A maker of construction toys sells kits on an 8 mm pin-and-beam grid. Its buyers aged ten and over finish a static model in an evening, then leave it on a shelf. They ask for a machine that they can build, drive and take apart again. The product is a building-block kit for a six-legged science-fiction walker with its own remote. It has a lit eye and two arms, set by hand, whose rotary cannons spin on command.

The robot runs on tables and hard floors indoors. Its legs must step as it moves, and it must steer without falling over, whenever the key is released. It also takes commands from a phone. It charges from any 5 V USB supply. New pieces should serve later kits, which will share the cost of their tools.

The maker has a tool room, moulding, extrusion, printing, coating, electronics assembly and packing. Its regular suppliers cover turned and stamped metal, die castings, wire, rubber, film, motors, cells and fasteners.

| Target | Limit |
|---|---|
| Volume | 20,000 kits a year |
| Size when built, arms level | 260 long, 270 wide, 360 mm high |
| Mass, robot and remote | 1.2 kg |
| Speed | at least 0.1 m/s, and turns on the spot |
| Foot lift at each step | at least 7 mm |
| Body tilt on a level floor | within 3° at any moment |
| Supply and play | 3.7 V lithium, 2 h a charge |
| Arm setting | 20° down to 50° up, stays where it is put |
| Building | no tools or glue, at most 50 N for any joint |
| Existing system | 8 mm pitch; pin hole 4.9, cross axle 4.7 with 1.8 ribs, stud 4.8, bar 3.2 mm |
| Toy safety | EN 71-1, EN IEC 62115 |
| Factory cost, without tools | €35 |

The designer's answer:

**What the walker has to carry**

I take the full 1.2 kg as the robot's weight, 12 N. Rolling drag of a tenth of that is 1.2 N. The harder demand is to steer, step and stay within 3° of level at the same time, for €35.

**Who carries the weight: feet or wheels?**

| Layout | What happens | Verdict |
|---|---|---|
| Feet carry, two motors a leg | 12 geared motors with position sensing; even at 0.1 A each they draw 1.2 A, and 2 h from a 1,200 mAh cell allows 0.6 A | Too dear, too short a run |
| Feet carry, one motor for all legs | The gait stays in step, but the robot can't steer | Out |
| Feet carry, one motor a side | It steers, but the sides drift apart; half a turn out, only the two middle feet stand at times | Falls |
| Wheels carry, one motor a side turns wheel and legs | Level at any leg position | Chosen |
| Cannons: a motor in each arm | A fourth motor and gearbox, and leads through both arm pivots | Out |
| Cannons: one motor in the body | A shaft passes through each pivot, with mitre gears on both sides of it | Chosen |

Two 28 mm wheels stand under the middle legs, 148 mm apart. A nose roller 27.2 mm ahead completes the support. A slightly smaller tail roller is 1 mm clear, so the wheels keep their grip. If the robot rocks back, it tilts atan(1/27.2) = 2.1°. The rollers are hard and crowned, so they slide sideways in a turn.

The feet must not bear. The body travels 28/20 × π × 28 = 123 mm for each crank turn, while a knee sweeps only about 9 mm. Feet on the floor would drag, so they step just clear of it.

**One crank for swing and lift**

Each crank carries a cup, 3 mm off its axis. A 5.9 mm ball on the tail of a wishbone runs in it, 16 mm behind the hip. As the cup circles, the wishbone swings atan(3/16) = 10.6° each way and also rises and falls. With 24 mm from hip to knee, a middle foot lifts 2 × 24 × 3/16.3 = 8.8 mm. A pair of thin links, 32 mm from the wishbone, holds the shin's lean almost constant.

Front and rear cranks stand as near to half a turn from the middle one as the gear teeth allow. The middle legs reach about 119 mm from the centre line with their hips at 56 mm. Hips at 72 mm, like the corner ones, would use up the whole 270 mm width.

**Gears that fit the grid**

Module 1 gears of 20 and 28 teeth, or 24 and 24, mesh at 24 mm, exactly three pitches. A column of them runs from the power unit's output down to the wheel, 1:1 overall. Mitre gears branch off to the corner cranks.

Three brushed 130-size motors serve the cost aim. Each has a reduction of 3.2³ × 3.8 = 124.5, so an output turns at 13,000/124.5 = 104 rpm unloaded. That is 0.15 m/s at the tyre.

Torques are at the motor's rated 0.0007 N m, with 95% a mesh:

| Axis | Needs | Has |
|---|---|---|
| Wheel | 0.6 N × 14 mm = 0.008 N m | 0.0007 × 124.5 × 0.95⁹ = 0.055 N m |
| Middle crank, leg of about 45 g | 0.44 N × 24/16 × 3 mm = 0.002 N m | 0.0007 × 124.5 × 1.4 × 0.95⁵ = 0.094 N m |
| Each cannon, about 20 g, balanced | It overhangs, so its two bearings carry about 0.8 N: 0.8 N × 0.3 × 2.4 mm = 0.0006 N m | 0.0007 × 124.5 × 0.95⁷ / 2 = 0.030 N m |
| Arm, held by friction | About 60 g with its cannon, even if all at the tip, 119 mm out: 0.070 N m | about 0.11 N m, estimated |

The wheel's figure also feeds the legs, which take little.

A stalled motor would draw 1.9 A, so the board limits each to 0.55 A. Three then draw 1.65 A, below the cell's 2 A cut-off but above the 1.5 A fuse, which must be matched. At that limit the last gear pair carries 0.122/0.0095 = 12.8 N. Over a 3.2 mm face that gives 12.8/(3.2 × 0.5 × 0.3) = 27 MPa at the tooth root. The 1.8 mm face of the earlier stages would see 47 MPa, which leaves acetal little margin for shocks and repeated stalls. A blocked wheel pushes with 0.094/0.014 = 6.7 N, more than the tyre's grip of about 5 N, so it slips. I leave out a clutch, but a middle leg held fast gets at least 0.162/0.003 = 54 N at its ball: the wishbone's neck must be worked out for that.

The wheel overhangs its outer beam by 14.1 mm. At 6 N the cross axle sees 6 × 14.1/7.2 = 12 MPa, or 24 MPa if the sharp step there doubles it; acetal endures about 30 MPa in repeated bending.

**Arms that move without losing mesh**

Each arm pivots about the cross shaft that drives its cannon, so its gears stay meshed at any setting. Two snap fingers keep the arm on. An O-ring of 1.5 mm cord, squeezed into a 1.2 mm gap, holds the pose. Stops end the travel at 25° down and 60° up.

**Joints for a thumb**

A hole that is tight all round has to stretch its whole wall. The cross holes of gears, bushes and links therefore pinch the axle by 0.05 mm on two opposite lands, 1 mm wide, and are 0.08 mm free elsewhere. The wall goes oval and yields easily. Pegs, studs and bars work the same way. A wheel that gripped all round would take about 60 N to push on, 10 N too much, so it has the two lands as well. A half bush outside it, on the same axle, helps to keep it on.

The half bush presses on each land with 0.05 × 2,200 × 1.2³ × 3.8/(1.79 × 3³) = 15 N, so at a friction of 0.3 it holds by 2 × 0.3 × 15 = 9 N. The wheel's hole opens both ways and pinches by 0.028 mm on average over 4.4 mm, which adds at least 6 N. Together that is, when new, three times the 5 N with which the floor can drag a tyre outward. Inward only the wheel's own 6 N holds it, but it could slide no more than 2.9 mm, up to the gear's hub. The web stiffens the wheel's hub, but even a solid wall, at about 330 N/mm for each millimetre of length, would ask only 2 × 0.3 × 330 × 0.028 × 4.4 = 24 N to push on. A hard pull can still take a wheel off, so its hold in play has to be tested, also after months, as ABS relaxes.

**Materials and tools**

At 20,000 kits, with many copies of the pins, beams and axles in each, moulding suits every plastic piece. There are 124 moulded shapes, and colours share a mould. Most shapes join on the grid, so later kits can use them.

| Pieces | Material | Process and what it asks |
|---|---|---|
| Beams, frames, links, wishbones | ABS, stiff and tough | Injection moulded, parted mid-thickness; slides for holes across the pull |
| Pins, axles, cranks, gears, rollers | Acetal, springy, runs dry in ABS | Injection moulded; most gears gated in 0.3 mm wells on hub or web, away from the teeth |
| Fairings, hull, shells | ABS | Injection moulded; drafted walls, bosses on the core side, polished cavities for the fairings |
| Eye disc, lens and rim, cannon rods, light holder | PC, passes light | Injection moulded |
| Canister, radar dish | ABS | Injection moulded, then chromed |
| Tyres | Natural rubber | Pressed and cured, stretched on |
| Two boards, to carry Bluetooth for remote and phone, and a USB charger on the main one | FR4 | Surface-mount assembly |

Bought parts are motors, 2 × 12 mm steel gear pins, O-rings, screws, the pouch cell and its foam tape, connectors, switches, LED, battery holder, AAA cells, leads and hose.

**Leads**

Motors, cell and main board sit in one closed power unit, 71.8 × 63.8 mm in side view. Their leads stay inside. One two-core lead leaves it at the rear, lies over the hull's upper cross beams, clear of the cross shaft, and drops behind the nose to the LED. No live wire crosses a moving joint. The four hoses to the arms are ornaments with slack.

**Building and service**

The factory builds the remote and the power unit. The unit's leads are plugged in while its halves stand apart, then four screws close it. The buyer adds the hip gears and an outrigger on each side, then waist, rollers, cross shaft and chest. Legs and arms are built aside and pushed on. Hull, eye, light lead, roof and hoses follow. For service the kit comes apart by hand, and the motors unplug once the unit is unscrewed. The remote's battery door has captive screws: their 2.2 mm thread can't fall back through its 1.8 mm holes.

**Check against the brief**

| Target | Verdict |
|---|---|
| 20,000 a year | Not shown: moulding suits it, but the machine hours must be worked out |
| Size 260 × 270 × 360 mm | Met: within 230 × 240 × 325 mm at any leg position |
| Mass 1.2 kg | Met by estimate, 970 g with remote; to be weighed |
| 0.1 m/s, turns on the spot | To be tested; about 0.12 m/s expected under load |
| Foot lift 7 mm | Met: 8.8 mm at the middle legs, more at the corners |
| Tilt within 3° | To be tested: 2.1° when it rests on the tail roller, but sudden starts and stops may add to that and need ramps. Not falling over isn't shown: the centre of mass must be set against the 27.2 mm to each roller |
| 3.7 V, 2 h | Voltage met; time to be tested. Steady driving at rated torque draws 0.8 A, or 1.5 h, but the loads above are far lower |
| Arm 20° down to 50° up | Range met, 25° and 60°; hold to be tested |
| No tools or glue, 50 N a joint | All joints push on by hand. Force to be tested: pins about 47 N, wheels 24 N at most, both estimated. The crank yoke's four pins at once take up to 188 N, so pins must grip less |
| Existing system | Met: pitch 8, hole 4.9, axle 4.7 with 1.8 ribs, stud 4.8, bar 3.2 mm |
| Phone, any 5 V USB supply | Not met yet: radio and app aren't in the model, and the charger's 0.8 A must adapt to ports of 0.5 A |
| Toy safety | To be tested; open gears and legs can nip fingers, so they need guards or safe gaps |
| €35 | Not costed, which is due before release; served by three plain motors, no encoders or clutch, and shared moulds |

The weak spots follow from these choices. The support is short for a robot 321 mm high, so a shove makes it nod. When it rocks back, a rear toe about 80 mm behind the wheels drops 3 mm and can touch; a larger tail roller must prevent that. On carpet the feet would drag. Without encoders, straight running depends on matched motors, and without brakes a pushed robot coasts.

design.py (build123d, millimetres) builds the pieces and their assembly, and ends with product, the parts list, where each made piece names the folder of its shop programs. Part 1 of 4:

FILE: design.py
"""Building-block hexapod: a six-legged walker built from a kit of pins, beams, gears and fairings.

X is forward, Y the robot's left, Z up. Pieces are drawn with the mould's pull along their own Z.
"""
import functools
import math
from collections import Counter, defaultdict
from contextlib import contextmanager
from itertools import product as every
from typing import NamedTuple

from build123d import *


# ---------------------------------------------------------------- sizes of the pin-and-beam system
PITCH = 8
HOLE_D = 4.9
CBORE_D, CBORE_DEEP = 6.2, 0.8
BEAM_W, BEAM_T, THIN_T = 7.4, 7.8, 3.8
RECESS_L, RECESS_W, RECESS_DEEP = 4.4, 4.4, 0.4  # on a beam's face, over a cross hole
AXLE_D, AXLE_RIB = 4.7, 1.8
AXLE_SHORT = 0.4  # an axle is this much under its nominal length
PIN_D, PIN_BORE, PIN_LIP_D, PIN_LIP_L, PIN_LIP_W, PIN_BEAD_D = 4.8, 2.8, 5.5, 0.75, 3, 5.1
PIN_COLLAR_D, PIN_COLLAR_L, PIN_SLOT_W, PIN_SLOT_L, PIN_WINDOW = 6, 1.5, 1.6, 6.2, (1.6, 8.6)
PIN_RIB_D, PIN_RIBS = 1, 4  # friction ribs along a pin's shank
STUD_D, STUD_H, PLATE_H = 4.8, 1.7, 3.2
PEG_L, PEG_BORE = 6, 2.4
BAR_D = 3.2
BALL_D, BALL_NECK_D = 5.9, (5.8, 3.2)  # the neck at its root and at the ball's middle
HUB_D = 7.2
GRIP, RIB_GRIP = 0.04, 0.08  # interference of friction fits, for brick moulds that hold 0.02; ribs and thin walls give more
PINCH, EASE = 0.05, 0.08  # axles, pegs, studs and bars go in by hand: they are tight on two lands, and free elsewhere
LAND_W, PEG_RELIEF = 1, 0.1
PLAY = 0.2  # clearance of every running fit
GAP = 0.1  # each piece stands this far inside its grid cell
WALL = 1.5
LEAD_IN = 0.3
SEAM_W, SEAM_DEEP = 0.6, 0.35
DRAFT, SEAT_DRAFT = 0.8, 0.55  # degrees; the smaller on faces that grip

# ---------------------------------------------------------------- gears
MODULE, PRESSURE_ANGLE, BACKLASH = 1, 20, 0.2  # backlash in modules
GEAR_FACE, GEAR_WEB, GEAR_RIM, GEAR_SPOKES = 5, 1.6, 1.6, 6
MITRE_TEETH, MITRE_FACE, MITRE_HUB_D = 12, 2.8, 7
MITRE_ROOM_D, MITRE_ROOM_L = 14.4, 10  # to turn in, and to slide into mesh
MITRE_TOE, MITRE_BACK, THIN_MITRE_BACK = 4.2, 12, 8  # the hub's two ends, from the apex
GATE_WELL_D, GATE_WELL_DEEP, HUB_GATE_R = 1.1, 0.3, 2.5  # gears are gated on hub or web, in wells that sink the scar under a face that runs

# ---------------------------------------------------------------- the grid: x and y in pitches from the wheels' middle, z in rows above their axle
TYRE_D, TYRE_W, TYRE_BORE, RIM_D = 28, 4.4, 21.4, 22
WHEEL_ROW, RELAY_ROW, CORNER_ROW, IDLER_ROW, MIDDLE_ROW = 0, 3, 6, 9, 12  # the gear column of each side
UNIT_ROW, SHOULDER_ROW, HULL_ROW = 14.5, 21, 24
FRAME_X, GEAR_Y, POST_Y, CRANK_Y, CANNON_Y = 3, 4, 7, 9, 10
HIP_GEAR_X, TRACK_Y = 3, 9.25
DRIVE_TEETH, CRANK_TEETH, WHEEL_TEETH = 20, 28, 24
RAIL_ROWS = (5, 7)
BENT_BEAM, BEND = (7, 3), (0.6, 0.8)  # holes in its straight arm and beyond the bend, which follows a 3-4-5 triangle
ROLLER_LEG_X, ROLLER_CROWN = 1, 0.5
ROLLER_D = {"nose": 15.2, "tail": 13.2}  # the weight lies on the wheels and the nose roller; the tail roller is 1 clear, so that the wheels keep their grip

# ---------------------------------------------------------------- legs
CRANK_THROW, CUP_D, CUP_L, CUP_FLOOR = 3, 8.3, 6.5, 0.8
CRANK_AXLE_L = {"corner": 15.8, "middle": 20}  # the middle one runs in the power unit's shell and gear plate
BALL_REACH = 2 * PITCH  # from a hip back to the plane in which its ball circles
WISHBONE_L, WISHBONE_T, WISHBONE_BRIDGE = 3 * PITCH, 7.2, (5.2, 8.2)
LINK_L = {"short": 2.5 * PITCH, "long": 3.5 * PITCH}  # either leans the shin in at the top
LINK_ROWS = 4  # between wishbone and thin links
CORNER_HIP, CORNER_SPLAY = (5, CRANK_Y), 26
MIDDLE_HIP = (0, POST_Y)
CRANK_ANGLE = {"left": -90, "right": 90}  # of the middle crank, from forward toward up
SCALLOP_D = 7
KNEE_LEAN, KNEE_FOOT = 11, (17, 21.5)
KNEE_PLATE = [(-11.8, 0), (11.8, 0), (11.8, 21), (3.9, 30), (-3.9, 30), (-11.8, 21)]
TOE_W, TOE_L, TOE_H, TOE_PEG = 15.8, 20, 8, 10  # the peg from its top
HEEL_ROWS = 1.5  # from the last pin of the shin down to the heel's axle; the wheels drive, and the feet step just clear of the floor

# ---------------------------------------------------------------- arms and cannons
ARM_RANGE = [-25, 60]  # up from level, set by hand
TURNTABLE_D, TURNTABLE_WEB, SPIGOT_D, SPIGOT_L = 24, 1.6, 19.3, 7.7
SPIGOT_WALL, FINGER_ANGLE, FINGER_SLIT, BARB_H, BARB_AT = 1.2, 44, 8, 0.6, 6.3  # two snap fingers; their width and slits in degrees
STOP_ANGLE, STOP_DEEP = 16, 3.6  # the stop key's width, and how far down the bore it begins
RING_D, RING_CORD, RING_SEAT_D, RING_SEAT_L = 19, 1.5, 21.7, 2  # the friction ring is squeezed by a fifth
DOG_THROW, DOG_PEG_D = 4.9, 2.6
CANNON_TEETH, CANNON_RING, CANNON_BLADES = 40, 12, 6
HILT_D, HILT_L, BLADE_L, BLADE_D, BLADE_LEAN = 6.4, 18, 43, (4.4, 3.4), 7
MUZZLE_L, MUZZLE_D = 12, (7.2, 4.8)

# ---------------------------------------------------------------- hull, roof and eye
HULL_FRONT, HULL_SEAM, BELLY_SEAM = 43.9, -44.3, -27.9
ROOF_X, ROOF_W = (-44, 52), 39.8
SPINE_X, SPINE_W, SPINE_H, SPINE_RIDGE = (-22, 24), 15.8, 4.4, (34, 9, 1)
HATCH_X, HATCH_D, HATCH_H, HATCH_RIBS = 36, 18, 0.8, 6
RAIL_CLIPS_X, RAIL_Y, RAIL_Z, RAIL_L = (8, 40), 16, 3.2, 56
MAST_BASE_AT, RADAR_BASE_AT = (-32, -16), (-32, 16)
MAST_L, ANTENNA_L = 46, 79.5
DISH_D, DISH_DEEP, DISH_TILT, DISH_TURN = 32, 3.6, 45, 36
HOSE_D, HOSE_SEAT_D, HOSE_X, HOSE_ARM_X = 3.2, 3, (-24, -4), (-12, 4)
EYE_ROW, EYE_D, NOSE_D, NOSE_X = 22.5, 50, 66, 54.1
COWL_R, COWL_L, COWL_STUD_R, COWL_DIMPLE = (19, 24.5, 33), 19.6, 25, (4, 0.2)
WHITE_COWL, BLACK_COWL = (47, 117, -47, -117), (12, -12, 82, -82, 152, -152, 180)  # degrees from the top
RIM_TILE_R, LENS_D, EYE_RING_D, LIGHT_D = (17.2, 25), 22, 29, 9

# ---------------------------------------------------------------- power unit
UNIT_L, UNIT_H, UNIT_HALF, UNIT_WALL, UNIT_CORNER = 71.8, 63.8, 27.9, 1.4, 4.4
CRANK_BEARING, CRANK_BOSS_H = (0, -20), 3.4
BLIND_FLOOR = 1.2  # shuts the bearings in line with the cell, so that no axle can be pushed onto it
SADDLE_X, SADDLE_RIB, SADDLE_DEEP = 2.2, (1.7, 4), 4.7  # two ribs under the roof, which hold the waist's mitre gear in mesh until its axle is in
UNIT_SOCKETS = [(-16, 4), (-16, 20), (16, 20), CRANK_BEARING, (-24, -20)]  # (forward, up) from its middle; the last two are bearings
UNIT_SCREWS = [(-31.5, 27.5), (-31.5, -27.5), (10.5, -27.5), (10.3, 28)]
PLATE_SCREWS = {1: [(-30.3, 12), (30.3, -1.6)], -1: [(-30.3, 12), (30.3, -8.5)]}
PLATE_AT, PLATE_T = 14.4, 1.6
FINE_MODULE, PINION_TEETH, CLUSTER_TEETH, OUTPUT_TEETH, PINION_SHIFT = 0.5, 10, 32, 38, 0.3
FINE_FACE, STAGE_STEP, FIRST_STAGE, FINE_PLAY = 1.8, 2.1, 16.4, 0.1
OUTPUT_AT, OUTPUT_FACE = 22.9, 3.2  # the last stage is wide and greased: 16 MPa in its teeth at the rated torque, 27 at the current limit
OUTPUT_HUB_D, GEAR_PIN_D, GEAR_PIN_L, GEAR_PIN_FLOOR, GEAR_PIN_SEAT, GEAR_BOSS_D = 6.6, 2, 12, 0.8, 2.5, 4
TRAINS = {"left": (1, (24, -20), (162, 129, 18, 310)), "right": (-1, (24, -20), (156, 133, 22, 48)), "cannon": (1, (0, 20), (297, 348, 21, 105))}  # side, output, bearing of each stage
MOTOR_D, MOTOR_FLATS, MOTOR_L, MOTOR_CAP, MOTOR_TABS, MOTOR_BOSS_D, MOTOR_BOSS_H, MOTOR_SHAFT_D, MOTOR_SHAFT_L = 20.1, 15.1, 25, 5, 3, 6.1, 1.6, 2, 9  # size 130
MOTOR_AT = 13.1  # its face; this leaves room for any FA-130: a shaft of 9.5, a rear boss of 10 x 2.3, and 38 over both shaft ends
MOTOR_RPM, MOTOR_RATED, MOTOR_LIMIT, MESH_EFFICIENCY = 13000, 0.0007, 0.0012, 0.95  # N m at 0.37 A, and at the 0.55 A to which the board limits it
CELL_SIZE, CELL_AT, CELL_PAD = (34, 51.5, 6), (-10.5, -3), (30, 48, 1)  # low, so that a swollen cell stays clear of the mitre gears
BOARD_T, BOARD_AT = 1.2, 3.2  # its parts face the right, from this far left of the seam
BOARD_OUTLINE = [(-34, -23), (11.5, -23), (11.5, 12), (-9, 12), (-9, 23), (-34, 23)]
BOARD_SCREWS, BOARD_HOLE_D = [(-24, 20), (-24, -19.5)], 2.4
BOARD_SOCKETS = {"left": (8.2, -18), "right": (8.2, -4), "cannon": (8.2, 8)}
CELL_SOCKET_AT, CELL_LOOP_TOP = (-16, -14.75), 4.5  # the socket's mouth, which faces up, and where the cell's lead turns down to it
MOTOR_WIRE_D, CELL_WIRE_D, WIRE_BEND = 0.9, 1.1, 3.5
USB_AT, CHARGE_LAMP_AT, SWITCH_AT, LIGHT_SOCKET_AT = -12, -5.4, 1, 14  # up the rear edge
SWITCH_BACK, SLIDE_BODY = -30.8, (3.6, 9, 3.5)  # C&K JS series
SCREW_D, SCREW_HEAD_D, PILOT_D = 2.2, 4.2, 1.7

# ---------------------------------------------------------------- remote
REMOTE_AT, REMOTE_TURN = (-44, -166), -16
REMOTE_SEAM, REMOTE_H, REMOTE_WALL, REMOTE_RIM = 6, 26, 1.8, (1.4, 0.8)
REMOTE_SECTIONS = {0: (90, 60, 53), REMOTE_SEAM: (94, 64, 57), 16: (90, 57, 50), REMOTE_H: (80, 44, 38)}  # height: length, width, waist
PAD_X, PAD_R, PAD_BRIDGE, PAD_HUB_D, PAD_KEY_AT, SQUARE_KEY = 24, 12, 2, 4.4, 6.5, 7.6
SLIDER_SIZE, SLIDE_TRAVEL, KEY_TRAVEL, KEY_PROUD = (8, 9), 2, 0.25, 2
KEY_PLAY, KEY_RIM, KEY_RIM_T, KEY_SKIRT = 0.3, 0.8, 1.1, -3.2
REMOTE_KEYS = {  # joint: its cap, where its switch stands, the way the cap points
    "forward key": ("pad key", (-PAD_X, PAD_KEY_AT), 90), "back key": ("pad key", (-PAD_X, -PAD_KEY_AT), -90),
    "turn left key": ("pad key", (PAD_X - PAD_KEY_AT, 0), 180), "turn right key": ("pad key", (PAD_X + PAD_KEY_AT, 0), 0),
    "cannon key": ("square key", (-5.5, -10), 0), "light key": ("square key", (5.5, -10), 0), "power slider": ("slider", (0, 2), 0),
}
REMOTE_LED_AT, REMOTE_LEADS = (0, 14), (-31, 2.1)
REMOTE_SCREWS, REMOTE_SCREW_SEAT, REMOTE_BOARD_AT = [(x, y) for x in (-27, 27) for y in (-18, 18)], 14.5, 16.5
REMOTE_BOARD_HALF = [(10, -19), (22, -21.5), (30, -21.5), (37, -12), (37, 12), (30, 21.5), (22, 21.5), (10, 19)]
DOOR_SIZE, DOOR_SCREW_X, DOOR_SEAT = (66, 26, 3), 29.3, 1.9
DOOR_SCREW_L, DOOR_WAIST_D, DOOR_WAIST_L, DOOR_HOLE_D = 9.5, 1.5, 4.5, 1.8  # the thread can't fall back through the door, as EN IEC 62115 asks
HOLDER_SIZE, HOLDER_SEAT, HOLDER_PITCH, HOLDER_AXIS, AAA_D, AAA_L = (52, 24.5, 12), 4.4, 11.5, 6.7, 10.3, 44.3


# ================================================================ features that the pieces share
X, Y, Z = Vector(1, 0, 0), Vector(0, 1, 0), Vector(0, 0, 1)
UP = Align.CENTER, Align.CENTER, Align.MIN
DOWN = Align.CENTER, Align.CENTER, Align.MAX


def sin(degrees):
    return math.sin(math.radians(degrees))


def cos(degrees):
    return math.cos(math.radians(degrees))


def bearing(x, y):
    return math.degrees(math.atan2(y, x))


def polar(radius, angle):
    return radius * cos(angle), radius * sin(angle)


def facing(at, way):
    """A place whose Z points that way, and whose X lies along a main axis."""
    way = Vector(way)
    return Plane(Vector(at), x_dir=Y if abs(way.X) > 0.9 else X, z_dir=way).location


def port(kind, *spots):
    """Marks where the piece takes or offers a pin, axle, peg, stud or bar."""
    for spot in map(Vector, spots):
        RigidJoint(f"{kind}:{spot.X:.2f} {spot.Y:.2f} {spot.Z:.2f}", joint_location=Location(spot))


def turned(*outline):
    """A solid of revolution about Z from (radius, z) corners."""
    with BuildPart() as solid:
        with BuildSketch(Plane.XZ):
            Polygon(*outline, align=None)
        revolve(axis=Axis.Z)
    return solid.part


def drafted(sketch, height, start=0, both=False, angle=DRAFT):
    """The sketch raised (or sunk) from z = start with draft on every wall; both: to each side of the parting."""
    plane = Plane.XY.offset(start)
    with BuildPart() as solid:
        extrude(Pos(0, 0, start) * sketch, abs(height), dir=(0, 0, math.copysign(1, height)))
        walls = [face for face in solid.faces() if abs(face.normal_at().Z) < 0.5]
        draft(walls, plane, angle * math.copysign(1, height))
        if both:
            mirror(about=plane)
    return solid.part


def rounded(length, width, radius=1.5):
    with BuildSketch() as outline:
        RectangleRounded(length, width, radius)
    return outline.sketch


def boss(diameter, height=BEAM_T):
    """A round boss about the parting, drafted both ways."""
    end = diameter / 2 - height / 2 * sin(DRAFT)
    return turned((0, -height / 2), (end, -height / 2), (diameter / 2, 0), (end, height / 2), (0, height / 2))


def cross(fit=0):
    """Section of the cross axle, or of a hole that is wider by the fit."""
    with BuildSketch() as section:
        Rectangle(AXLE_D + 1, AXLE_RIB + fit)
        Rectangle(AXLE_RIB + fit, AXLE_D + 1)
        Circle((AXLE_D + fit) / 2, mode=Mode.INTERSECT)
    return section.sketch


def pinched(hole, diameter):
    """The hole's section with two lands that pinch a plug of that diameter, so that the wall gives by going oval."""
    with BuildSketch() as lands:
        Rectangle(PITCH, LAND_W)
        Circle((diameter - PINCH) / 2, mode=Mode.SUBTRACT)
    return hole - lands.sketch


def cross_hole():
    return pinched(cross(EASE), AXLE_D)


@functools.cache
def pinch_core(diameter, depth):
    """A round socket for a stud or bar, from z = 0 upward."""
    with BuildSketch() as bore:
        Circle((diameter + EASE) / 2)
    with BuildPart() as core:
        extrude(pinched(bore.sketch, diameter), depth)
    return core.part


@functools.cache
def pin_hole_core():
    """The system's pin hole, 4.9 with a 6.2 counterbore at each end that leads the pin in and takes its lip."""
    half, floor = BEAM_T / 2, BEAM_T / 2 - CBORE_DEEP
    side = [(CBORE_D / 2 + CBORE_DEEP * sin(DRAFT), half), (CBORE_D / 2, floor), (HOLE_D / 2 + floor * sin(SEAT_DRAFT), floor)]
    return turned((0, half), *side, (HOLE_D / 2, 0), *[(r, -z) for r, z in reversed(side)], (0, -half))


@functools.cache
def axle_core(length):
    with BuildPart() as core:
        extrude(cross_hole(), length / 2, both=True)
    return core.part


@functools.cache
def socket_core():
    """A blind cross socket along Z: it grips the axle's end, and opens toward its mouth by the draft."""
    return drafted(cross(BEAM_T * sin(DRAFT)), BEAM_T, start=GAP, angle=DRAFT * 0.7)


def taper(diameter, height, angle=DRAFT):
    """A core or boss that stands on z = 0 and narrows upward (widens, with a negative angle)."""
    return turned((0, 0), (diameter / 2, 0), (diameter / 2 - height * sin(angle), height), (0, height))


def pin_holes(*spots):
    with Locations(*spots):
        add(pin_hole_core(), mode=Mode.SUBTRACT)
    port("hole", *spots)


def side_holes(way, *spots):
    with Locations(*[facing(spot, way) for spot in spots]):
        Cylinder(HOLE_D / 2, PITCH, mode=Mode.SUBTRACT)
    port("hole", *spots)


def axle_holes(*spots, way=Z, length=PITCH):
    with Locations(*[facing(spot, way) for spot in spots]):
        add(axle_core(length), mode=Mode.SUBTRACT)
    port("cross", *spots)


def plug(diameter, length):
    """A stud, peg or bar with a lead-in; its root lies just inside the face that it stands on."""
    return turned((0, -GAP), (diameter / 2, -GAP), (diameter / 2, length - LEAD_IN), (diameter / 2 - LEAD_IN, length), (0, length))


def studs(*spots, way=Z):
    with Locations(*[facing(spot, way) for spot in spots]):
        add(plug(STUD_D + GRIP, STUD_H))
    port("stud", *spots)


def stud_sockets(*spots, depth=STUD_H + 0.3):
    with Locations(*spots):
        add(pinch_core(STUD_D + GRIP, depth), mode=Mode.SUBTRACT)
    port("socket", *spots)


def peg_bore(length, deep):
    return Pos(0, 0, -deep) * taper(PEG_BORE - 2 * deep * sin(DRAFT), length + deep, -DRAFT)


@functools.cache
def peg_shank():
    """It grips a pin hole on two lands only, so that it gives by going oval."""
    root, tip = ((HOLE_D + PINCH) / 2 + sin(SEAT_DRAFT) * (3.5 - z) for z in (0, PEG_L))
    lands, body = (turned((0, -GAP), (root - less, -GAP), (tip - less, PEG_L - LEAD_IN), (tip - less - LEAD_IN, PEG_L), (0, PEG_L)) for less in (0, PEG_RELIEF))
    with BuildPart() as shank:
        add(lands & drafted(rounded(PITCH, LAND_W, LEAD_IN), PITCH, start=-GAP, angle=SEAT_DRAFT))
        add(body)
    return shank.part


def pegs(*spots, deep=0):
    """Hollow friction pegs for pin holes, hanging from the given spots of the piece's underside; their bores go that deep into the piece."""
    with Locations(*[facing(spot, -Z) for spot in spots]):
        add(peg_shank())
        add(peg_bore(PEG_L, deep), mode=Mode.SUBTRACT)
    port("peg", *[Vector(spot) - Z * (PITCH / 2) for spot in spots])


def pilot_hole(depth):
    """For a tapping screw, from z = 0 upward."""
    add(taper(PILOT_D + 0.1, depth, SEAT_DRAFT), mode=Mode.SUBTRACT)


HUB_GATES = [polar(HUB_GATE_R, angle) for angle in range(45, 360, 90)]


def gate_wells(*spots):
    with Locations(*spots):
        Cylinder(GATE_WELL_D / 2, 2 * GATE_WELL_DEEP, mode=Mode.SUBTRACT)


def eased_axle_hole(spot, section):
    """A cross hole along the pull in ABS: it grips at its middle, and opens both ways."""
    add(Pos(spot) * drafted(section, PITCH / 2, both=True, angle=-SEAT_DRAFT), mode=Mode.SUBTRACT)
    port("cross", spot)


# ================================================================ beams and frames
def lattice(bars, holes, across=(), along=(), width=BEAM_W):
    """Bars between grid cells, with pin holes along Z, across (Y) and along (X)."""
    holes, across, along = ([Vector(*cell) * PITCH for cell in cells] for cells in (holes, across, along))
    with BuildPart() as piece:
        with BuildSketch(mode=Mode.PRIVATE) as outline:
            for start, end in bars:
                start, end = Vector(*start) * PITCH, Vector(*end) * PITCH
                SlotCenterPoint((start + end) / 2, end, width)
            for spots, way, size in ((across, Y, (CBORE_D, 2 * CBORE_DEEP)), (along, X, (2 * CBORE_DEEP, CBORE_D))):
                for spot in spots:
                    with Locations(spot + way * (BEAM_T / 2), spot - way * (BEAM_T / 2)):
                        Rectangle(*size, mode=Mode.SUBTRACT)
        add(drafted(outline.sketch, BEAM_T / 2, both=True))
        pin_holes(*holes)
        for spots, way in ((across, Y), (along, X)):
            if spots:
                side_holes(way, *spots)
                with Locations(*[spot + Z * side * BEAM_T / 2 for spot in spots for side in (1, -1)]):
                    Box(RECESS_L, RECESS_W, 2 * RECESS_DEEP, mode=Mode.SUBTRACT)
    return piece.part


def make_beam(holes):
    return lattice([((0, 0), (holes - 1, 0))], [(k, 0) for k in range(holes)])


def make_cross_beam(holes):
    """A beam whose holes alternate: the even ones along Z, the odd ones along Y."""
    return lattice([((0, 0), (holes - 1, 0))], [(k, 0) for k in range(0, holes, 2)], [(k, 0) for k in range(1, holes, 2)], width=BEAM_T)


def make_arm_beam(holes=7):
    """A cross beam whose lower edges are relieved at its middle hole, where the cannon's mitre gear passes."""
    with BuildPart() as beam:
        add(make_cross_beam(holes))
        with Locations(*[facing((holes // 2 * PITCH, y, -PITCH), X) for y in (-PITCH, PITCH)]):
            Cylinder(MITRE_ROOM_D / 2, MITRE_ROOM_L, mode=Mode.SUBTRACT)
        port("hole", *[(k * PITCH, 0, 0) for k in range(holes)])
    return beam.part


def make_l_beam(long=5, short=3):
    return lattice([((0, 0), (long - 1, 0)), ((0, 0), (0, short - 1))], [(k, 0) for k in range(long)] + [(0, k) for k in range(1, short)])


def make_frame(long, short=5):
    """An open frame about its middle, with alternating holes all round."""
    a, b = long // 2, short // 2
    corners = [(-a, -b), (a, -b), (a, b), (-a, b)]
    holes = [(i, j) for i in range(-a, a + 1, 2) for j in range(-b, b + 1, 2) if abs(i) == a or abs(j) == b]
    across = [(i, j) for i in range(1 - a, a, 2) for j in (-b, b)]
    along = [(i, j) for j in range(1 - b, b, 2) for i in (-a, a)]
    return lattice(list(zip(corners, corners[1:] + corners[:1])), holes, across, along, width=BEAM_T)


def make_bent_beam():
    """Its straight arm runs along X, and the other bends toward Y."""
    straight, bent = BENT_BEAM
    holes = [(k, 0) for k in range(straight)] + [(straight - 1 + k * BEND[0], k * BEND[1]) for k in range(1, bent + 1)]
    return lattice([(holes[0], holes[straight - 1]), (holes[straight - 1], holes[-1])], holes)


YOKE_REACH, YOKE_EAR = (CRANK_Y - POST_Y) * PITCH, (THIN_MITRE_BACK + GAP, 2.5 * PITCH - GAP)
YOKE_RELIEF, YOKE_REBATE = 0.65, 2.7  # its top bar falls away outward, where the middle leg's thin links dip over it


def make_crank_yoke():
    """Bridges the wheel post on four pins."""
    inner, outer = YOKE_EAR
    with BuildPart() as yoke:
        add(lattice([((-1, -1), (-1, 1)), ((-1, 1), (1, 1)), ((1, 1), (1, -1))], [(-1, -1), (-1, 1), (0, 1), (1, 1), (1, -1)], width=BEAM_T))
        for end in (1, -1):
            middle = Pos(end * (inner + outer) / 2, 0)
            ear = drafted(middle * rounded(outer - inner + 2 * GAP, BEAM_T, 0.6), YOKE_REACH + BEAM_T, start=-BEAM_T / 2, angle=SEAT_DRAFT)
            with BuildSketch(Plane.YZ, mode=Mode.PRIVATE) as side:
                with Locations((0, YOKE_REACH)):
                    Circle(BEAM_W / 2)
                    Rectangle(PITCH, 2 * YOKE_REACH, align=(Align.CENTER, Align.MAX))
            add(ear & extrude(Plane.YZ * side.sketch_local, 2 * outer, both=True, mode=Mode.PRIVATE))
            add(drafted(middle * rounded(outer - inner - 2 * WALL, BEAM_T - 2 * WALL, 0.6), YOKE_REACH, start=-BEAM_T / 2), mode=Mode.SUBTRACT)
            add(drafted(Pos(end * (PITCH + WALL), 0) * rounded(BEAM_T, BEAM_T - 2 * WALL - 0.4, 0.6), BEAM_T - WALL, start=-BEAM_T / 2), mode=Mode.SUBTRACT)
        with Locations(facing((0, 0, YOKE_REACH), X)):
            Cylinder(HOLE_D / 2, 3 * outer, mode=Mode.SUBTRACT)
        top, floor = PITCH + BEAM_W / 2, BEAM_T / 2 - CBORE_DEEP
        with BuildSketch(Plane.YZ):
            Polygon((2 * PITCH, -BEAM_T), (2 * PITCH, BEAM_T), (top - YOKE_REBATE, BEAM_T), (top - YOKE_REBATE, floor), (top - YOKE_RELIEF, floor), (top, 0), (top - BEAM_T * sin(DRAFT), -BEAM_T), align=None)
        extrude(amount=outer, both=True, mode=Mode.SUBTRACT)
        port("hole", *[(x, y, 0) for x in (-PITCH, PITCH) for y in (-PITCH, PITCH)])
    return yoke.part


def make_thin_link(reach):
    """A half-thick beam with a cross hole at each end."""
    with BuildPart() as link:
        with BuildSketch():
            with Locations((reach / 2, 0)):
                SlotCenterToCenter(reach, HUB_D)
                with GridLocations(PITCH, 0, int(reach / PITCH) - 1, 1):
                    Circle(HOLE_D / 2, mode=Mode.SUBTRACT)
        extrude(amount=THIN_T / 2, both=True)
        axle_holes((0, 0, 0), (reach, 0, 0))
    return link.part


# ================================================================ pins, axles and bushes (all lie along X)
def pin_end(tip):
    """Corners of a pin's outline from its lip to its tip: a steep ramp that lets go at a firm pull, and a lead-in."""
    return [(PIN_D / 2, tip - PIN_LIP_L), (PIN_LIP_D / 2, tip - PIN_LIP_L + 0.25), (PIN_LIP_D / 2, tip - PIN_LIP_L + 0.3), (PIN_D / 2 - 0.05, tip), (PIN_BORE / 2, tip)]


def narrow_lips(*tips):
    """A lip stands only on the back of each prong, where closing the slot draws it inside the hole."""
    ring = Rot(0, 90, 0) * turned((PIN_D / 2, -1), (PIN_D, -1), (PIN_D, 1), (PIN_D / 2, 1))
    for tip in tips:
        add(Pos(tip, 0, 0) * (ring - Solid.make_box(PITCH, 2 * PITCH, PIN_LIP_W, Plane((-PITCH / 2, -PITCH, -PIN_LIP_W / 2)))), mode=Mode.SUBTRACT)


def pin_slots(*tips):
    with Locations(*[(tip, 0, 0) for tip in tips]):
        Box(2 * PIN_SLOT_L, PIN_SLOT_W, PITCH, mode=Mode.SUBTRACT)
    narrow_lips(*tips)


def friction_ribs(start, end):
    """They stand proud of the shank, on prongs that give, and grip the hole without play."""
    with BuildSketch(Plane.YZ.offset(start), mode=Mode.PRIVATE) as ribs:
        with PolarLocations((HOLE_D + RIB_GRIP - PIN_RIB_D) / 2, PIN_RIBS, start_angle=45):
            Circle(PIN_RIB_D / 2)
    extrude(ribs.sketch, end - start, dir=X)


PIN_TIP = PITCH - PLAY
PIN_SHANK = PIN_TIP - PIN_LIP_L
PIN_COLLAR = [(PIN_D / 2, -PIN_COLLAR_L / 2), (PIN_COLLAR_D / 2, -PIN_COLLAR_L / 2), (PIN_COLLAR_D / 2, PIN_COLLAR_L / 2), (PIN_D / 2, PIN_COLLAR_L / 2)]
PIN_TAIL = [(r, -z) for r, z in reversed(pin_end(PIN_TIP))]


def make_pin(layers=2):
    """The collar is at the origin; one layer lies behind it and the others ahead. A middle layer has a low bead beside a window."""
    tip = PIN_TIP + (layers - 2) * PITCH
    middle_lip = [(PIN_D / 2, PIN_SHANK), (PIN_BEAD_D / 2, PIN_TIP - LEAD_IN), (PIN_D / 2, PIN_TIP + LEAD_IN)] * (layers > 2)
    with BuildPart() as pin:
        add(turned(*PIN_TAIL, *PIN_COLLAR, *middle_lip, *pin_end(tip)), rotation=(0, 90, 0))
        pin_slots(-PIN_TIP, tip)
        if middle_lip:
            with Locations((sum(PIN_WINDOW) / 2, 0, 0)):
                Box(PIN_WINDOW[1] - PIN_WINDOW[0], PIN_SLOT_W, PITCH, mode=Mode.SUBTRACT)
            narrow_lips(PIN_TIP)
        friction_ribs(-PIN_SHANK, tip - PIN_LIP_L)
        port("pin", *[((k - 0.5) * PITCH, 0, 0) for k in range(layers)])
    return pin.part


def pin_stub():
    r = (HOLE_D + GRIP) / 2
    with BuildPart() as stub:
        add(turned((0, -GAP), (r, -GAP), (r, PEG_L), *pin_end(PIN_TIP)[:-1], (0, PIN_TIP)), rotation=(0, 90, 0))
        pin_slots(PIN_TIP)
    return stub.part


def moulded_pin(spot, way, deep=0):
    """A pin in one with its piece, lying in the parting: its shank grips the hole, and its lips snap in behind it."""
    add(Pos(spot) * Rot(0, 0, bearing(way.X, way.Y)) * pin_stub())
    add(facing(spot, way) * peg_bore(PIN_TIP, deep), mode=Mode.SUBTRACT)
    port("pin", Vector(spot) + way * (PITCH / 2))


def axle_length(start, end):
    """A length of cross axle along X, with a lead-in at both ends."""
    r = AXLE_D / 2
    with BuildPart() as axle:
        extrude(Plane.YZ.offset(start) * cross(), end - start)
        add(turned((0, start), (r - LEAD_IN, start), (r + LEAD_IN, start + 2 * LEAD_IN), (r + LEAD_IN, end - 2 * LEAD_IN), (r - LEAD_IN, end), (0, end)), rotation=(0, 90, 0), mode=Mode.INTERSECT)
    return axle.part


def make_axle(layers):
    half = (layers * PITCH - AXLE_SHORT) / 2
    with BuildPart() as axle:
        add(axle_length(-half, half))
        port("axle", *[(2 * k, 0, 0) for k in range(1 - 2 * layers, 2 * layers)])
    return axle.part


def make_wheel_axle():
    """A head, a round hollow journal for the two beams of the wheel post, and a cross axle for gear, wheel and half bush."""
    r, journal = AXLE_D / 2, 2 * PITCH - GAP
    with BuildPart() as axle:
        add(turned((PEG_BORE / 2, GAP), (PIN_COLLAR_D / 2, GAP), (PIN_COLLAR_D / 2, CBORE_DEEP), (r, CBORE_DEEP), (r, journal), (0, journal), (0, journal - WALL), (PEG_BORE / 2 - 0.15, journal - WALL)), rotation=(0, 90, 0))
        add(axle_length(journal - WALL / 2, 4.5 * PITCH - AXLE_SHORT / 2))
        port("axle", *[(2 * k, 0, 0) for k in range(9, 18)])
    return axle.part


def make_axle_pin():
    """A pin behind the collar, an axle ahead of it."""
    with BuildPart() as pin:
        add(turned(*PIN_TAIL, *PIN_COLLAR[:2], (PIN_COLLAR_D / 2, 0), (0, 0), (0, -PIN_COLLAR_L), (PIN_BORE / 2, -PIN_COLLAR_L)), rotation=(0, 90, 0))
        add(axle_length(-PIN_COLLAR_L / 2, PIN_TIP))
        pin_slots(-PIN_TIP)
        friction_ribs(-PIN_SHANK, -PIN_COLLAR_L / 2)
        port("pin", (-PITCH / 2, 0, 0))
        port("axle", (PITCH / 2, 0, 0))
    return pin.part


def make_stud_pin():
    """A pin behind the collar, a hollow stud ahead of it."""
    r = (STUD_D + GRIP) / 2
    with BuildPart() as pin:
        add(turned(*PIN_TAIL, *PIN_COLLAR[:2], (PIN_COLLAR_D / 2, 0), (r, 0), (r, STUD_H - LEAD_IN), (r - LEAD_IN, STUD_H), (PIN_BORE / 2, STUD_H)), rotation=(0, 90, 0))
        pin_slots(-PIN_TIP)
        friction_ribs(-PIN_SHANK, -PIN_COLLAR_L / 2)
        port("pin", (-PITCH / 2, 0, 0))
        port("stud", (0, 0, 0))
    return pin.part


def make_bush():
    r, half, flange = HUB_D / 2, BEAM_T / 2, 1.3
    side = [(r, half), (r, half - flange), (r - LEAD_IN, half - flange - LEAD_IN)]
    with BuildPart() as bush:
        add(turned((0, half), *side, *[(a, -z) for a, z in reversed(side)], (0, -half)), rotation=(0, 90, 0))
        axle_holes((0, 0, 0), way=X)
    return bush.part


def make_half_bush():
    with BuildPart() as bush:
        Cylinder(HUB_D / 2, THIN_T, rotation=(0, 90, 0))
        chamfer(bush.edges().filter_by(GeomType.CIRCLE), LEAD_IN)
        axle_holes((0, 0, 0), way=X)
    return bush.part


def make_axle_joiner():
    with BuildPart() as joiner:
        Cylinder(BEAM_W / 2, 2 * PITCH - PLAY, rotation=(0, 90, 0))
        chamfer(joiner.edges().filter_by(GeomType.CIRCLE), LEAD_IN)
        axle_holes((-PITCH / 2, 0, 0), (PITCH / 2, 0, 0), way=X)
    return joiner.part


def make_drive_dog():
    """Half of a shaft coupling: its peg runs in the hole of the other half, which faces it."""
    with BuildPart() as dog:
        with BuildSketch(mode=Mode.PRIVATE) as outline:
            SlotCenterToCenter(2 * DOG_THROW - 1.6, HUB_D)
        add(drafted(outline.sketch, THIN_T / 2, both=True))
        with Locations((DOG_THROW, 0, THIN_T / 2)):
            add(plug(DOG_PEG_D, THIN_T - PLAY))
        with Locations((-DOG_THROW, 0, 0)):
            Cylinder((DOG_PEG_D + PLAY) / 2, PITCH, mode=Mode.SUBTRACT)
        axle_holes((0, 0, 0), length=PITCH / 2)
    return dog.part


def make_knuckle_eye():
    """A pin hole along Z, and a socket for an axle along X."""
    with BuildPart() as eye:
        add(boss(BEAM_W))
        with Locations(facing((0, 0, 0), X)):
            Cylinder(HUB_D / 2, 1.5 * PITCH - GAP, align=UP)
        pin_holes((0, 0, 0))
        axle_holes((PITCH, 0, 0), way=X)
    return eye.part


# ================================================================ gears
def tooth_angle(radius, teeth, module=MODULE, shift=0):
    """Half the angle that an involute tooth takes up at that radius."""
    pitch_r = teeth * module / 2
    thick = module * (math.pi / 2 + 2 * shift * math.tan(math.radians(PRESSURE_ANGLE)) - BACKLASH / 2)

    def involute(at):
        angle = math.acos(min(pitch_r * cos(PRESSURE_ANGLE) / at, 1))
        return math.tan(angle) - angle

    return math.degrees(thick / 2 / pitch_r + involute(pitch_r) - involute(radius))


def tooth_ring(teeth, flank):
    """The outline of a gear with a tooth on +X; each flank is one arc through three (radius, half angle), from root to tip."""
    with BuildSketch() as outline:
        with BuildLine():
            for k in range(teeth):
                rise, fall, following = ([polar(r, 360 * tooth / teeth + side * half) for r, half in flank] for tooth, side in ((k, -1), (k, 1), (k + 1, -1)))
                ThreePointArc(*rise)
                Line(rise[-1], fall[-1])
                ThreePointArc(*fall[::-1])
                Line(fall[0], following[0])
        make_face()
    return outline.sketch


def toothed(teeth, module=MODULE, shift=0, addendum=1):
    radii = [(teeth / 2 + shift + height) * module for height in (-1.25, 0, addendum)]
    return tooth_ring(teeth, [(r, tooth_angle(r, teeth, module, shift)) for r in radii])


def web_radius(teeth):
    return teeth * MODULE / 2 - 1.25 * MODULE - GEAR_RIM


def make_gear(teeth, holes=4):
    """A spur gear with a cored web; the wheel's has spokes, and the 40-tooth one pin holes for the cannon."""
    inside = web_radius(teeth)
    with BuildPart() as gear:
        extrude(toothed(teeth), GEAR_FACE / 2, both=True)
        with Locations((0, 0, GEAR_WEB / 2), Location((0, 0, -GEAR_WEB / 2), (180, 0, 0))):
            Cylinder(inside, GEAR_FACE, align=UP, mode=Mode.SUBTRACT)
        add(boss(HUB_D))
        if teeth == CANNON_TEETH:
            with PolarLocations(CANNON_RING, CANNON_BLADES):
                add(boss(BEAM_T))
            pin_holes(*[polar(CANNON_RING, 360 * k / CANNON_BLADES) for k in range(CANNON_BLADES)])
        elif teeth == WHEEL_TEETH:
            with BuildSketch():
                Circle(inside - 0.4)
                Circle(HUB_D / 2 + 0.4, mode=Mode.SUBTRACT)
                with PolarLocations(inside / 2, GEAR_SPOKES):
                    Rectangle(inside, GEAR_WEB, mode=Mode.SUBTRACT)
            extrude(amount=GEAR_FACE, both=True, mode=Mode.SUBTRACT)
        else:
            with PolarLocations((inside + HUB_D / 2) / 2, holes, start_angle=45):
                Cylinder((inside - HUB_D / 2) / 2 - 0.4, GEAR_FACE, mode=Mode.SUBTRACT)
        gate_wells(*[(*spot, BEAM_T / 2) for spot in HUB_GATES])
        axle_holes((0, 0, 0))
    return gear.part


MITRE_CONE = MITRE_TEETH * MODULE / 2 / sin(45)  # from the apex to the pitch circle


def on_back_cone(height):
    """Radius, and depth behind the apex, of a point that high over the pitch circle at the teeth's heel."""
    return (MITRE_CONE + height) * sin(45), (MITRE_CONE - height) * sin(45)


def mitre_section(depth):
    """The teeth have the full form of a 17-tooth spur gear on the back cone, and run to the apex: 2 of working depth, contact ratio 1.5."""
    flank = []
    for height in (-1.25 * MODULE, 0, MODULE):
        radius, behind = on_back_cone(height)
        flank.append((radius * depth / behind, tooth_angle(MITRE_CONE + height, MITRE_TEETH / sin(45)) / sin(45)))
    return tooth_ring(MITRE_TEETH, flank)


def make_mitre_gear(back):
    """The apex of its cone is at the origin; teeth and hub lie behind it, along -Z."""
    toe, heel = (MITRE_CONE - MITRE_FACE) / sin(45), MITRE_CONE / sin(45)  # where the cones that end the teeth meet the axis
    front, rear = MITRE_TOE - MODULE, on_back_cone(-1.5 * MODULE)[1]
    with BuildPart() as gear:
        for depth in (front, rear + MODULE):
            with BuildSketch(Plane.XY.offset(-depth)):
                add(mitre_section(depth))
        loft(ruled=True)
        add(turned((0, -MITRE_TOE), (toe - MITRE_TOE, -MITRE_TOE), (toe - front, -front), (heel - front, -front), (heel - rear, -rear), (0, -rear)), mode=Mode.INTERSECT)
        add(turned((0, -rear), (MITRE_HUB_D / 2, -rear), (MITRE_HUB_D / 2 - (back - rear) * sin(DRAFT), -back), (0, -back)))
        gate_wells(*[(*spot, -back) for spot in HUB_GATES])
        axle_holes((0, 0, 2 - back if back < MITRE_BACK else -PITCH))
    return gear.part


def make_crank(length):
    """An axle along -X, and a cup for the link ball that stands off it along Y."""
    with BuildPart() as crank:
        add(axle_length(-length, CUP_FLOOR))
        with Locations(facing((GAP, 0, 0), X)):
            Cylinder(HUB_D / 2, CUP_FLOOR, align=UP)
        with Locations(facing((GAP, CRANK_THROW, 0), X)):
            Cylinder(CUP_D / 2, CUP_L, align=UP)
        with Locations(facing((GAP + CUP_FLOOR, CRANK_THROW, 0), X)):
            r = (BALL_D + PLAY) / 2
            add(turned((0, 0), (r, 0), (r, CUP_L - CUP_FLOOR - LEAD_IN), (r + LEAD_IN, CUP_L - CUP_FLOOR), (0, CUP_L - CUP_FLOOR)), mode=Mode.SUBTRACT)
        port("axle", (-PITCH / 2, 0, 0), (-1.75 * PITCH, 0, 0))
    return crank.part


def make_wheel():
    """A narrow spoked wheel; the tyre is stretched on against its flange."""
    r = RIM_D / 2
    with BuildPart() as wheel:
        add(turned((0, -TYRE_W / 2 - 1), (r + 1, -TYRE_W / 2 - 1), (r + 1, -TYRE_W / 2), (r + 0.02, -TYRE_W / 2), (r - 0.025, TYRE_W / 2 - LEAD_IN), (r - LEAD_IN, TYRE_W / 2), (r - WALL, TYRE_W / 2),
                   (r - WALL - 0.1, -TYRE_W / 2 + 0.5), (HUB_D / 2 + 0.1, -TYRE_W / 2 + 0.5), (HUB_D / 2, TYRE_W / 2), (0, TYRE_W / 2)))
        with PolarLocations(6.6, 6):
            Cylinder(2, 2 * PITCH, mode=Mode.SUBTRACT)
        eased_axle_hole((0, 0, 0), cross_hole())
    return wheel.part


def make_roller(diameter):
    """Its tread is crowned and hard, so that it slides sideways in a turn."""
    r, half = diameter / 2, BEAM_T / 2
    with BuildPart() as roller:
        with BuildSketch(Plane.XZ):
            with BuildLine():
                ThreePointArc((r - ROLLER_CROWN, -half), (r, 0), (r - ROLLER_CROWN, half))
                Polyline((r - ROLLER_CROWN, half), (0, half), (0, -half), (r - ROLLER_CROWN, -half))
            make_face()
        revolve(axis=Axis.Z)
        with Locations((0, 0, GEAR_WEB / 2), Location((0, 0, -GEAR_WEB / 2), (180, 0, 0))):
            add(taper(diameter - 2 * WALL, BEAM_T, -DRAFT), mode=Mode.SUBTRACT)
        add(boss(HUB_D))
        gate_wells(*[(*spot, half) for spot in HUB_GATES])
        axle_holes((0, 0, 0))
    return roller.part


def make_tyre():
    with BuildPart() as tyre:
        Cylinder(TYRE_D / 2, TYRE_W)
        fillet(tyre.edges().filter_by(GeomType.CIRCLE), 1.4)
        Cylinder(TYRE_BORE / 2, TYRE_W, mode=Mode.SUBTRACT)
    return tyre.part


# ================================================================ fairings and panels
class Skin(NamedTuple):
    """A curved cover: its outline, and the cylinder along Y that it is cut from (axis at x, z, outside radius)."""
    outline: list
    x: float
    z: float
    radius: float
    holes: list = []  # pin holes that show, each in a scallop
    sockets: list = []  # hidden cross sockets
    floor: float = GAP  # the skin ends above this
    wall: float = WALL


def barrel(skin, inset=0):
    with BuildPart() as solid:
        with Locations(Location((skin.x, 0, skin.z), (90, 0, 0))):
            Cylinder(skin.radius - inset, 400, rotation=(0, 0, -90))
    return solid.part


def scallop(spot):
    with BuildPart() as room:
        with Locations((*spot, PITCH - GAP)):
            add(taper(SCALLOP_D, 3 * PITCH, -DRAFT))
    return room.part


def engrave(skin, outline):
    """Sinks the outline into a cover's curved face."""
    add(extrude(outline, 2.5 * PITCH, dir=Z, mode=Mode.PRIVATE) - barrel(skin, SEAM_DEEP), mode=Mode.SUBTRACT)


def fairing(skin, hand=1):
    """A cover whose bosses stand on z = 0, where the beam behind it ends. hand = -1 gives its mirror image."""
    holes, sockets = ([(x, hand * y) for x, y in spots] for spots in (skin.holes, skin.sockets))
    with BuildPart() as cover:
        with BuildSketch(mode=Mode.PRIVATE) as outline:
            Polygon(*[(x, hand * y) for x, y in skin.outline][::hand], align=None)
            fillet(outline.vertices(), 0.8)
        blank = drafted(outline.sketch, 2.5 * PITCH, start=GAP) & barrel(skin)
        shell = blank - barrel(skin, skin.wall)
        add(split(shell, Plane.XY.offset(skin.floor), mode=Mode.PRIVATE) if skin.floor > GAP else shell)
        for spot in holes:
            add(blank & (Pos(*spot) * taper(SCALLOP_D + 1.8, 2.5 * PITCH, -DRAFT)))
            add(scallop(spot), mode=Mode.SUBTRACT)
            pin_holes((*spot, PITCH / 2))
        for spot in sockets:
            add(barrel(skin, WALL / 2) & (Pos(*spot, GAP) * taper(HUB_D - 0.3, 2.5 * PITCH, -DRAFT)))
            add(Pos(*spot) * socket_core(), mode=Mode.SUBTRACT)
            if skin.z + skin.radius > 1.5 * PITCH:  # a tall boss is cored up to the skin
                add((Pos(*spot, BEAM_T) * taper(PEG_BORE - 0.2, PITCH)) & barrel(skin, skin.wall), mode=Mode.SUBTRACT)
            port("cross", (*spot, PITCH / 2))
    return cover.part


# x runs outward from the shin's rear rail, y up the shin from its band
SHIN_FAIRING = Skin([(5.5, 4.1), (31, 4.1), (31, 12), (28.4, 20), (20, 48), (7, 58), (4.1, 54), (4.1, 31), (5.5, 29)], 9, -6, 22, [(24, 16)], [(8, 16)], wall=2.2)
BAND_EYE, BAND_END = (3 * PITCH, 0), 20.6
SHIN_BAND = Skin([(4.1, -3.9), (BAND_END, -3.9), (BAND_END, 3.9), (4.1, 3.9)], 9, -6, 21.4, [], [(8, 0)])
BACK_FAIRING = Skin([(-12, 12.1), (3.9, 12.1), (3.9, 45), (-2, 49), (-9.5, 43), (-12, 30)], 2, -1, 16.4, [], [(0, 16), (0, 32)], 6.4)
BACK_BAND = Skin([(-12, -3.9), (3.9, -3.9), (3.9, 3.9), (-12, 3.9)], 2, -1, 16.4, [], [(0, 0)], 6.4)
# x runs up from the hull's middle row, y forward
HULL_PANEL = Skin([(4.1, HULL_SEAM + GAP), (27.5, HULL_SEAM + GAP), (27.5, HULL_FRONT), (4.1, HULL_FRONT)], 4, -8, 24, [(16, -40), (16, 24)])
TAIL_FAIRING = Skin([(14, -78), (22, -84), (27.5, -80), (27.5, HULL_SEAM - GAP), (4.1, HULL_SEAM - GAP), (4.1, -58)], 4, -8, 24, [(16, -64)], [(16, -48)])
BELLY_PANEL = Skin([(-19.9, BELLY_SEAM), (3.9, BELLY_SEAM), (3.9, HULL_FRONT), (-19.9, HULL_FRONT)], 4, -16, 32, [(-16, -8)], [(0, 40)])
# x runs up from the cannon's axis, y forward from the shoulder
SHIELD = Skin([(-12.5, 3), (14.5, -27), (19.8, -24), (19.8, 23.9), (-15, 23.9), (-15, 16)], 3, -150.2, 160, [], [(8, 20), (-8, 20), (16, 12), (16, -4)])
# x runs forward from the front post, y up
SKIRT = Skin([(-3.8, -18), (22, -18), (22, 18), (-3.8, 18)], 3, -22.4, 32, [(16, -8)], [(0, -8), (0, 8)])


def make_shin_fairing(hand):
    return fairing(SHIN_FAIRING, hand)


def make_shin_band():
    """The dark band between a shin's fairings; it steps down to a round eye in front."""
    with BuildPart() as band:
        add(fairing(SHIN_BAND))
        with BuildSketch(mode=Mode.PRIVATE) as riser:
            with Locations((BAND_END - 0.9, 0)):
                RectangleRounded(1.8, BEAM_T, 0.8)
        add(drafted(riser.sketch, 2 * PITCH, start=GAP) & barrel(SHIN_BAND, WALL / 2))
        with BuildSketch(mode=Mode.PRIVATE) as eye:
            with Locations(BAND_EYE):
                Circle(BEAM_T / 2)
                Rectangle(PITCH / 2 + 0.5, BEAM_T - 1, align=(Align.MAX, Align.CENTER))
        add(drafted(eye.sketch, BEAM_T, start=GAP))
        pin_holes((*BAND_EYE, PITCH / 2))
        port("cross", *[(*spot, PITCH / 2) for spot in SHIN_BAND.sockets])
    return band.part


def make_back_fairing(hand):
    return fairing(BACK_FAIRING, hand)


def make_back_band():
    return fairing(BACK_BAND)


HULL_NOTCH_X, HULL_NOTCH_R = 8, 4


def make_hull_panel(hand):
    """A seam curves from under each scallop out to that end of the panel."""
    with BuildPart() as panel:
        add(fairing(HULL_PANEL, hand))
        for (x, y), end in zip(HULL_PANEL.holes, (-1, 1)):
            with BuildSketch(mode=Mode.PRIVATE) as seam:
                with Locations((HULL_NOTCH_X + 2 * PITCH, hand * (y + end * (2 * PITCH - SCALLOP_D / 2)))):
                    RectangleRounded(4 * PITCH + SEAM_W, 4 * PITCH + SEAM_W, HULL_NOTCH_R + SEAM_W)
                    RectangleRounded(4 * PITCH - SEAM_W, 4 * PITCH - SEAM_W, HULL_NOTCH_R, mode=Mode.SUBTRACT)
                Rectangle(2 * x - SCALLOP_D, 20 * PITCH, mode=Mode.INTERSECT)
            engrave(HULL_PANEL, seam.sketch)
        port("hole", *[(x, hand * y, PITCH / 2) for x, y in HULL_PANEL.holes])
    return panel.part


def make_tail_fairing(hand):
    return fairing(TAIL_FAIRING, hand)


def make_shield(hand):
    return fairing(SHIELD, hand)

def make_skirt(hand):
    """A long recess rises from its pin hole."""
    (x, y), = SKIRT.holes
    with BuildPart() as skirt:
        add(fairing(SKIRT, hand))
        with BuildSketch(mode=Mode.PRIVATE) as recess:
            SlotCenterPoint((x, hand * (y + PITCH / 2)), (x, hand * y), SCALLOP_D + 1)
        engrave(SKIRT, recess.sketch)
        port("hole", (x, hand * y, PITCH / 2))
        port("cross", *[(x, hand * y, PITCH / 2) for x, y in SKIRT.sockets])
    return skirt.part


BELLY_TOP, BELLY_LEVER_X, BELLY_COLLAR_L, BELLY_LAND = BELLY_PANEL.z + BELLY_PANEL.radius + 0.4, 18, 7.1, 2.8
HOSE_COLLAR_D, HOSE_COLLAR_H = 5.6, 1.6


def make_belly_panel(hand):
    """The lower hull panel, with collars whose mouths grip two hoses and the gold lever."""
    collars = [(x, HOSE_SEAT_D) for x in HOSE_X] + [(BELLY_LEVER_X, HOLE_D)]
    with BuildPart() as panel:
        add(fairing(BELLY_PANEL, hand))
        for x, bore in collars:
            with Locations((0, hand * x, BELLY_TOP - BELLY_COLLAR_L)):
                add(taper(HUB_D - 0.3, BELLY_COLLAR_L, -DRAFT))
                add(taper(bore + GAP, BELLY_COLLAR_L - BELLY_LAND, SEAT_DRAFT), mode=Mode.SUBTRACT)
                if bore == HOSE_SEAT_D:
                    with Locations((0, 0, BELLY_COLLAR_L)):
                        add(taper(HOSE_COLLAR_D, HOSE_COLLAR_H))
                Cylinder(bore / 2, BELLY_COLLAR_L + HOSE_COLLAR_H, align=UP, mode=Mode.SUBTRACT)
        port("hole", *[(x, hand * y, PITCH / 2) for x, y in BELLY_PANEL.holes], (0, hand * BELLY_LEVER_X, BELLY_TOP - PITCH / 2))
        port("cross", *[(x, hand * y, PITCH / 2) for x, y in BELLY_PANEL.sockets])
    return panel.part


# ================================================================ leg pieces
def make_shin_frame():
    """A ladder: the rear rail takes the links, the rungs take the fairings."""
    rungs = (2, 0, -2)
    bars = [((0, -5), (0, 5)), ((3, -5), (3, 2)), *[((0, w), (3, w)) for w in rungs]]
    holes = [*[(0, w) for w in range(-5, 6)], *[(u, w) for u in (1, 3) for w in rungs], (2, 0), (2, -2), (3, -3), (3, -4), (3, -5)]
    return lattice(bars, holes, across=[(2, 2)], along=[(3, 1), (3, -1)], width=BEAM_T)


def core_holes(*spots):
    """Small holes that thin a beam where its pin holes lie far apart."""
    r = BAR_D / 2
    with Locations(*spots):
        add(turned((0, -PITCH / 2), (r + 0.06, -PITCH / 2), (r, 0), (r + 0.06, PITCH / 2), (0, PITCH / 2)), mode=Mode.SUBTRACT)


def make_heel_beam():
    """Five pin holes, and a cross hole in the end nearest the floor."""
    end = 4 + HEEL_ROWS
    with BuildPart() as beam:
        add(lattice([((0, 0), (end, 0))], [(k, 0) for k in range(5)]))
        eased_axle_hole((end * PITCH, 0, 0), cross_hole())
        core_holes(((end - HEEL_ROWS / 2) * PITCH, 0))
        port("hole", *[(k * PITCH, 0, 0) for k in range(5)])
    return beam.part


def make_foot():
    holes = [(0, 0), (0, -HEEL_ROWS), (1.5, 0)]
    with BuildPart() as foot:
        add(lattice([(holes[0], holes[1]), (holes[0], holes[2]), (holes[2], (1.5, -1.3))], holes, along=[(1.5, -1)], width=BEAM_T))
        core_holes((0, -HEEL_ROWS / 2 * PITCH), (0.75 * PITCH, 0))
        port("hole", (0, 0, 0), (1.5 * PITCH, -PITCH, 0))
    return foot.part


def hollow_slope(profile, width, length, start, corner=0.6):
    """A slope brick: the profile (y, z) across the width, open underneath. Gives the solid and the room in it."""
    with BuildSketch(mode=Mode.PRIVATE) as outside:
        with Locations((0, start + length / 2)):
            RectangleRounded(width, length, corner)
    with BuildSketch(mode=Mode.PRIVATE) as inside:
        with Locations((0, start + length / 2)):
            Rectangle(width - 2.4, length - 2.4)
        if corner > 1.2:
            fillet(inside.vertices(), corner - 1.2)
    height = profile.bounding_box().max.Y
    roof = extrude(Plane.YZ * profile, width, both=True, mode=Mode.PRIVATE)
    ceiling = extrude(Plane.YZ * offset(profile, -1.2, kind=Kind.INTERSECTION, mode=Mode.PRIVATE), width, both=True, mode=Mode.PRIVATE)
    return drafted(outside.sketch, height) & roof, drafted(inside.sketch, height) & ceiling


def curved_profile(start, crest, end, height, nose):
    """Level at the height from start to crest, then an arc down to the nose at the end."""
    way = math.copysign(1, end - start)
    with BuildSketch() as profile:
        with BuildLine():
            Polyline((end, nose), (end + way * 3, nose - 2), (end + way * 3, -5), (start - way * 3, -5), (start - way * 3, height), (crest, height))
            TangentArc((crest, height), (end, nose), tangent=(way, 0))
        make_face()
    return profile.sketch


def grooves(solid, *spots, size):
    """Shallow grooves along Y in the top of a slope brick."""
    skin = solid - Pos(0, 0, -SEAM_DEEP) * solid
    for spot in spots:
        add(skin & (Pos(*spot) * Solid.make_box(*size, 3 * PITCH, Plane((-size[0] / 2, -size[1] / 2, 0)))), mode=Mode.SUBTRACT)


def toe_shape():
    return hollow_slope(curved_profile(TOE_PEG, TOE_PEG - 3, TOE_PEG - TOE_L - 1, TOE_H, 2), TOE_W, TOE_L, TOE_PEG - TOE_L)


def make_toe():
    solid, room = toe_shape()
    with BuildPart() as toe:
        add(solid - room)
        add(solid & taper(HUB_D - 1, TOE_H, -DRAFT))
        pegs((0, 0, 0), deep=TOE_H - 2 * WALL)
    return toe.part


def make_wishbone(splay=0):
    """The hip's axle is at the origin and the shin's along X; the tail points back at the crank."""
    inner, outer, (front, back) = PITCH / 2 + GAP, PITCH - GAP, WISHBONE_BRIDGE
    tail, end = math.hypot(BALL_REACH, CRANK_THROW), WISHBONE_L + WISHBONE_T / 2
    with BuildPart() as lever:
        with BuildSketch(mode=Mode.PRIVATE) as plan:
            Polygon((-back, 2.5 - outer), (2.5 - back, -outer), (end + 1, -outer), (end + 1, -inner), (-front, -inner), (-front, inner), (end + 1, inner), (end + 1, outer), (2.5 - back, outer), (-back, outer - 2.5), align=None)
        add(drafted(plan.sketch, WISHBONE_T / 2, both=True))
        with BuildSketch(Plane.XZ):
            SlotCenterPoint((0, 0), (WISHBONE_L, 0), WISHBONE_T)
        extrude(amount=PITCH, both=True, mode=Mode.INTERSECT)
        way = Vector(-cos(splay), sin(splay), 0)
        with Locations(Plane(way * (back - 1.2), x_dir=Z, z_dir=way).location):
            Cone(BALL_NECK_D[0] / 2, BALL_NECK_D[1] / 2, tail - back + 1.2, align=UP)
        with Locations(Plane(way * tail, x_dir=Z, z_dir=way).location):
            Sphere(BALL_D / 2)
        axle_holes(*[(x, side * 0.75 * PITCH, 0) for x in (0, WISHBONE_L) for side in (1, -1)], way=Y, length=PITCH / 2 + 1)
    return lever.part


def make_knee_bracket():
    """Stands on the shin frame by a pin along -Y; its leaning face carries two studs."""
    up, out = Vector(-sin(KNEE_LEAN), cos(KNEE_LEAN)), Vector(cos(KNEE_LEAN), sin(KNEE_LEAN))
    foot = Vector(KNEE_FOOT) - Vector(2 * PITCH, 2.5 * PITCH)
    top = foot + up * 26
    corners = [Vector(-6, 0), Vector(3.9, 0), Vector(3.9, 1.2), foot - up * 0.3, top, top - out * 2.4, foot - out * 2.4 + up * 1.5, Vector(-6, 2.4)]
    with BuildPart() as bracket:
        with BuildSketch(mode=Mode.PRIVATE) as side:
            Polygon(*[(p.X, p.Y) for p in corners], align=None)
        add(drafted(side.sketch, BEAM_T / 2, both=True))
        studs(*[foot + up * y for y in (4, 20)], way=out)
        moulded_pin((0, 0, 0), -Y)
    return bracket.part


def make_knee_plate():
    with BuildPart() as piece:
        with BuildSketch(mode=Mode.PRIVATE) as outline:
            Polygon(*KNEE_PLATE, align=None)
        add(drafted(outline.sketch, PLATE_H))
        stud_sockets((0, 4, 0), (0, 20, 0))
        studs(*[(0, y, PLATE_H) for y in (4, 12, 20)], *[(x, y, PLATE_H) for x in (-PITCH, PITCH) for y in (4, 12)])
    return piece.part
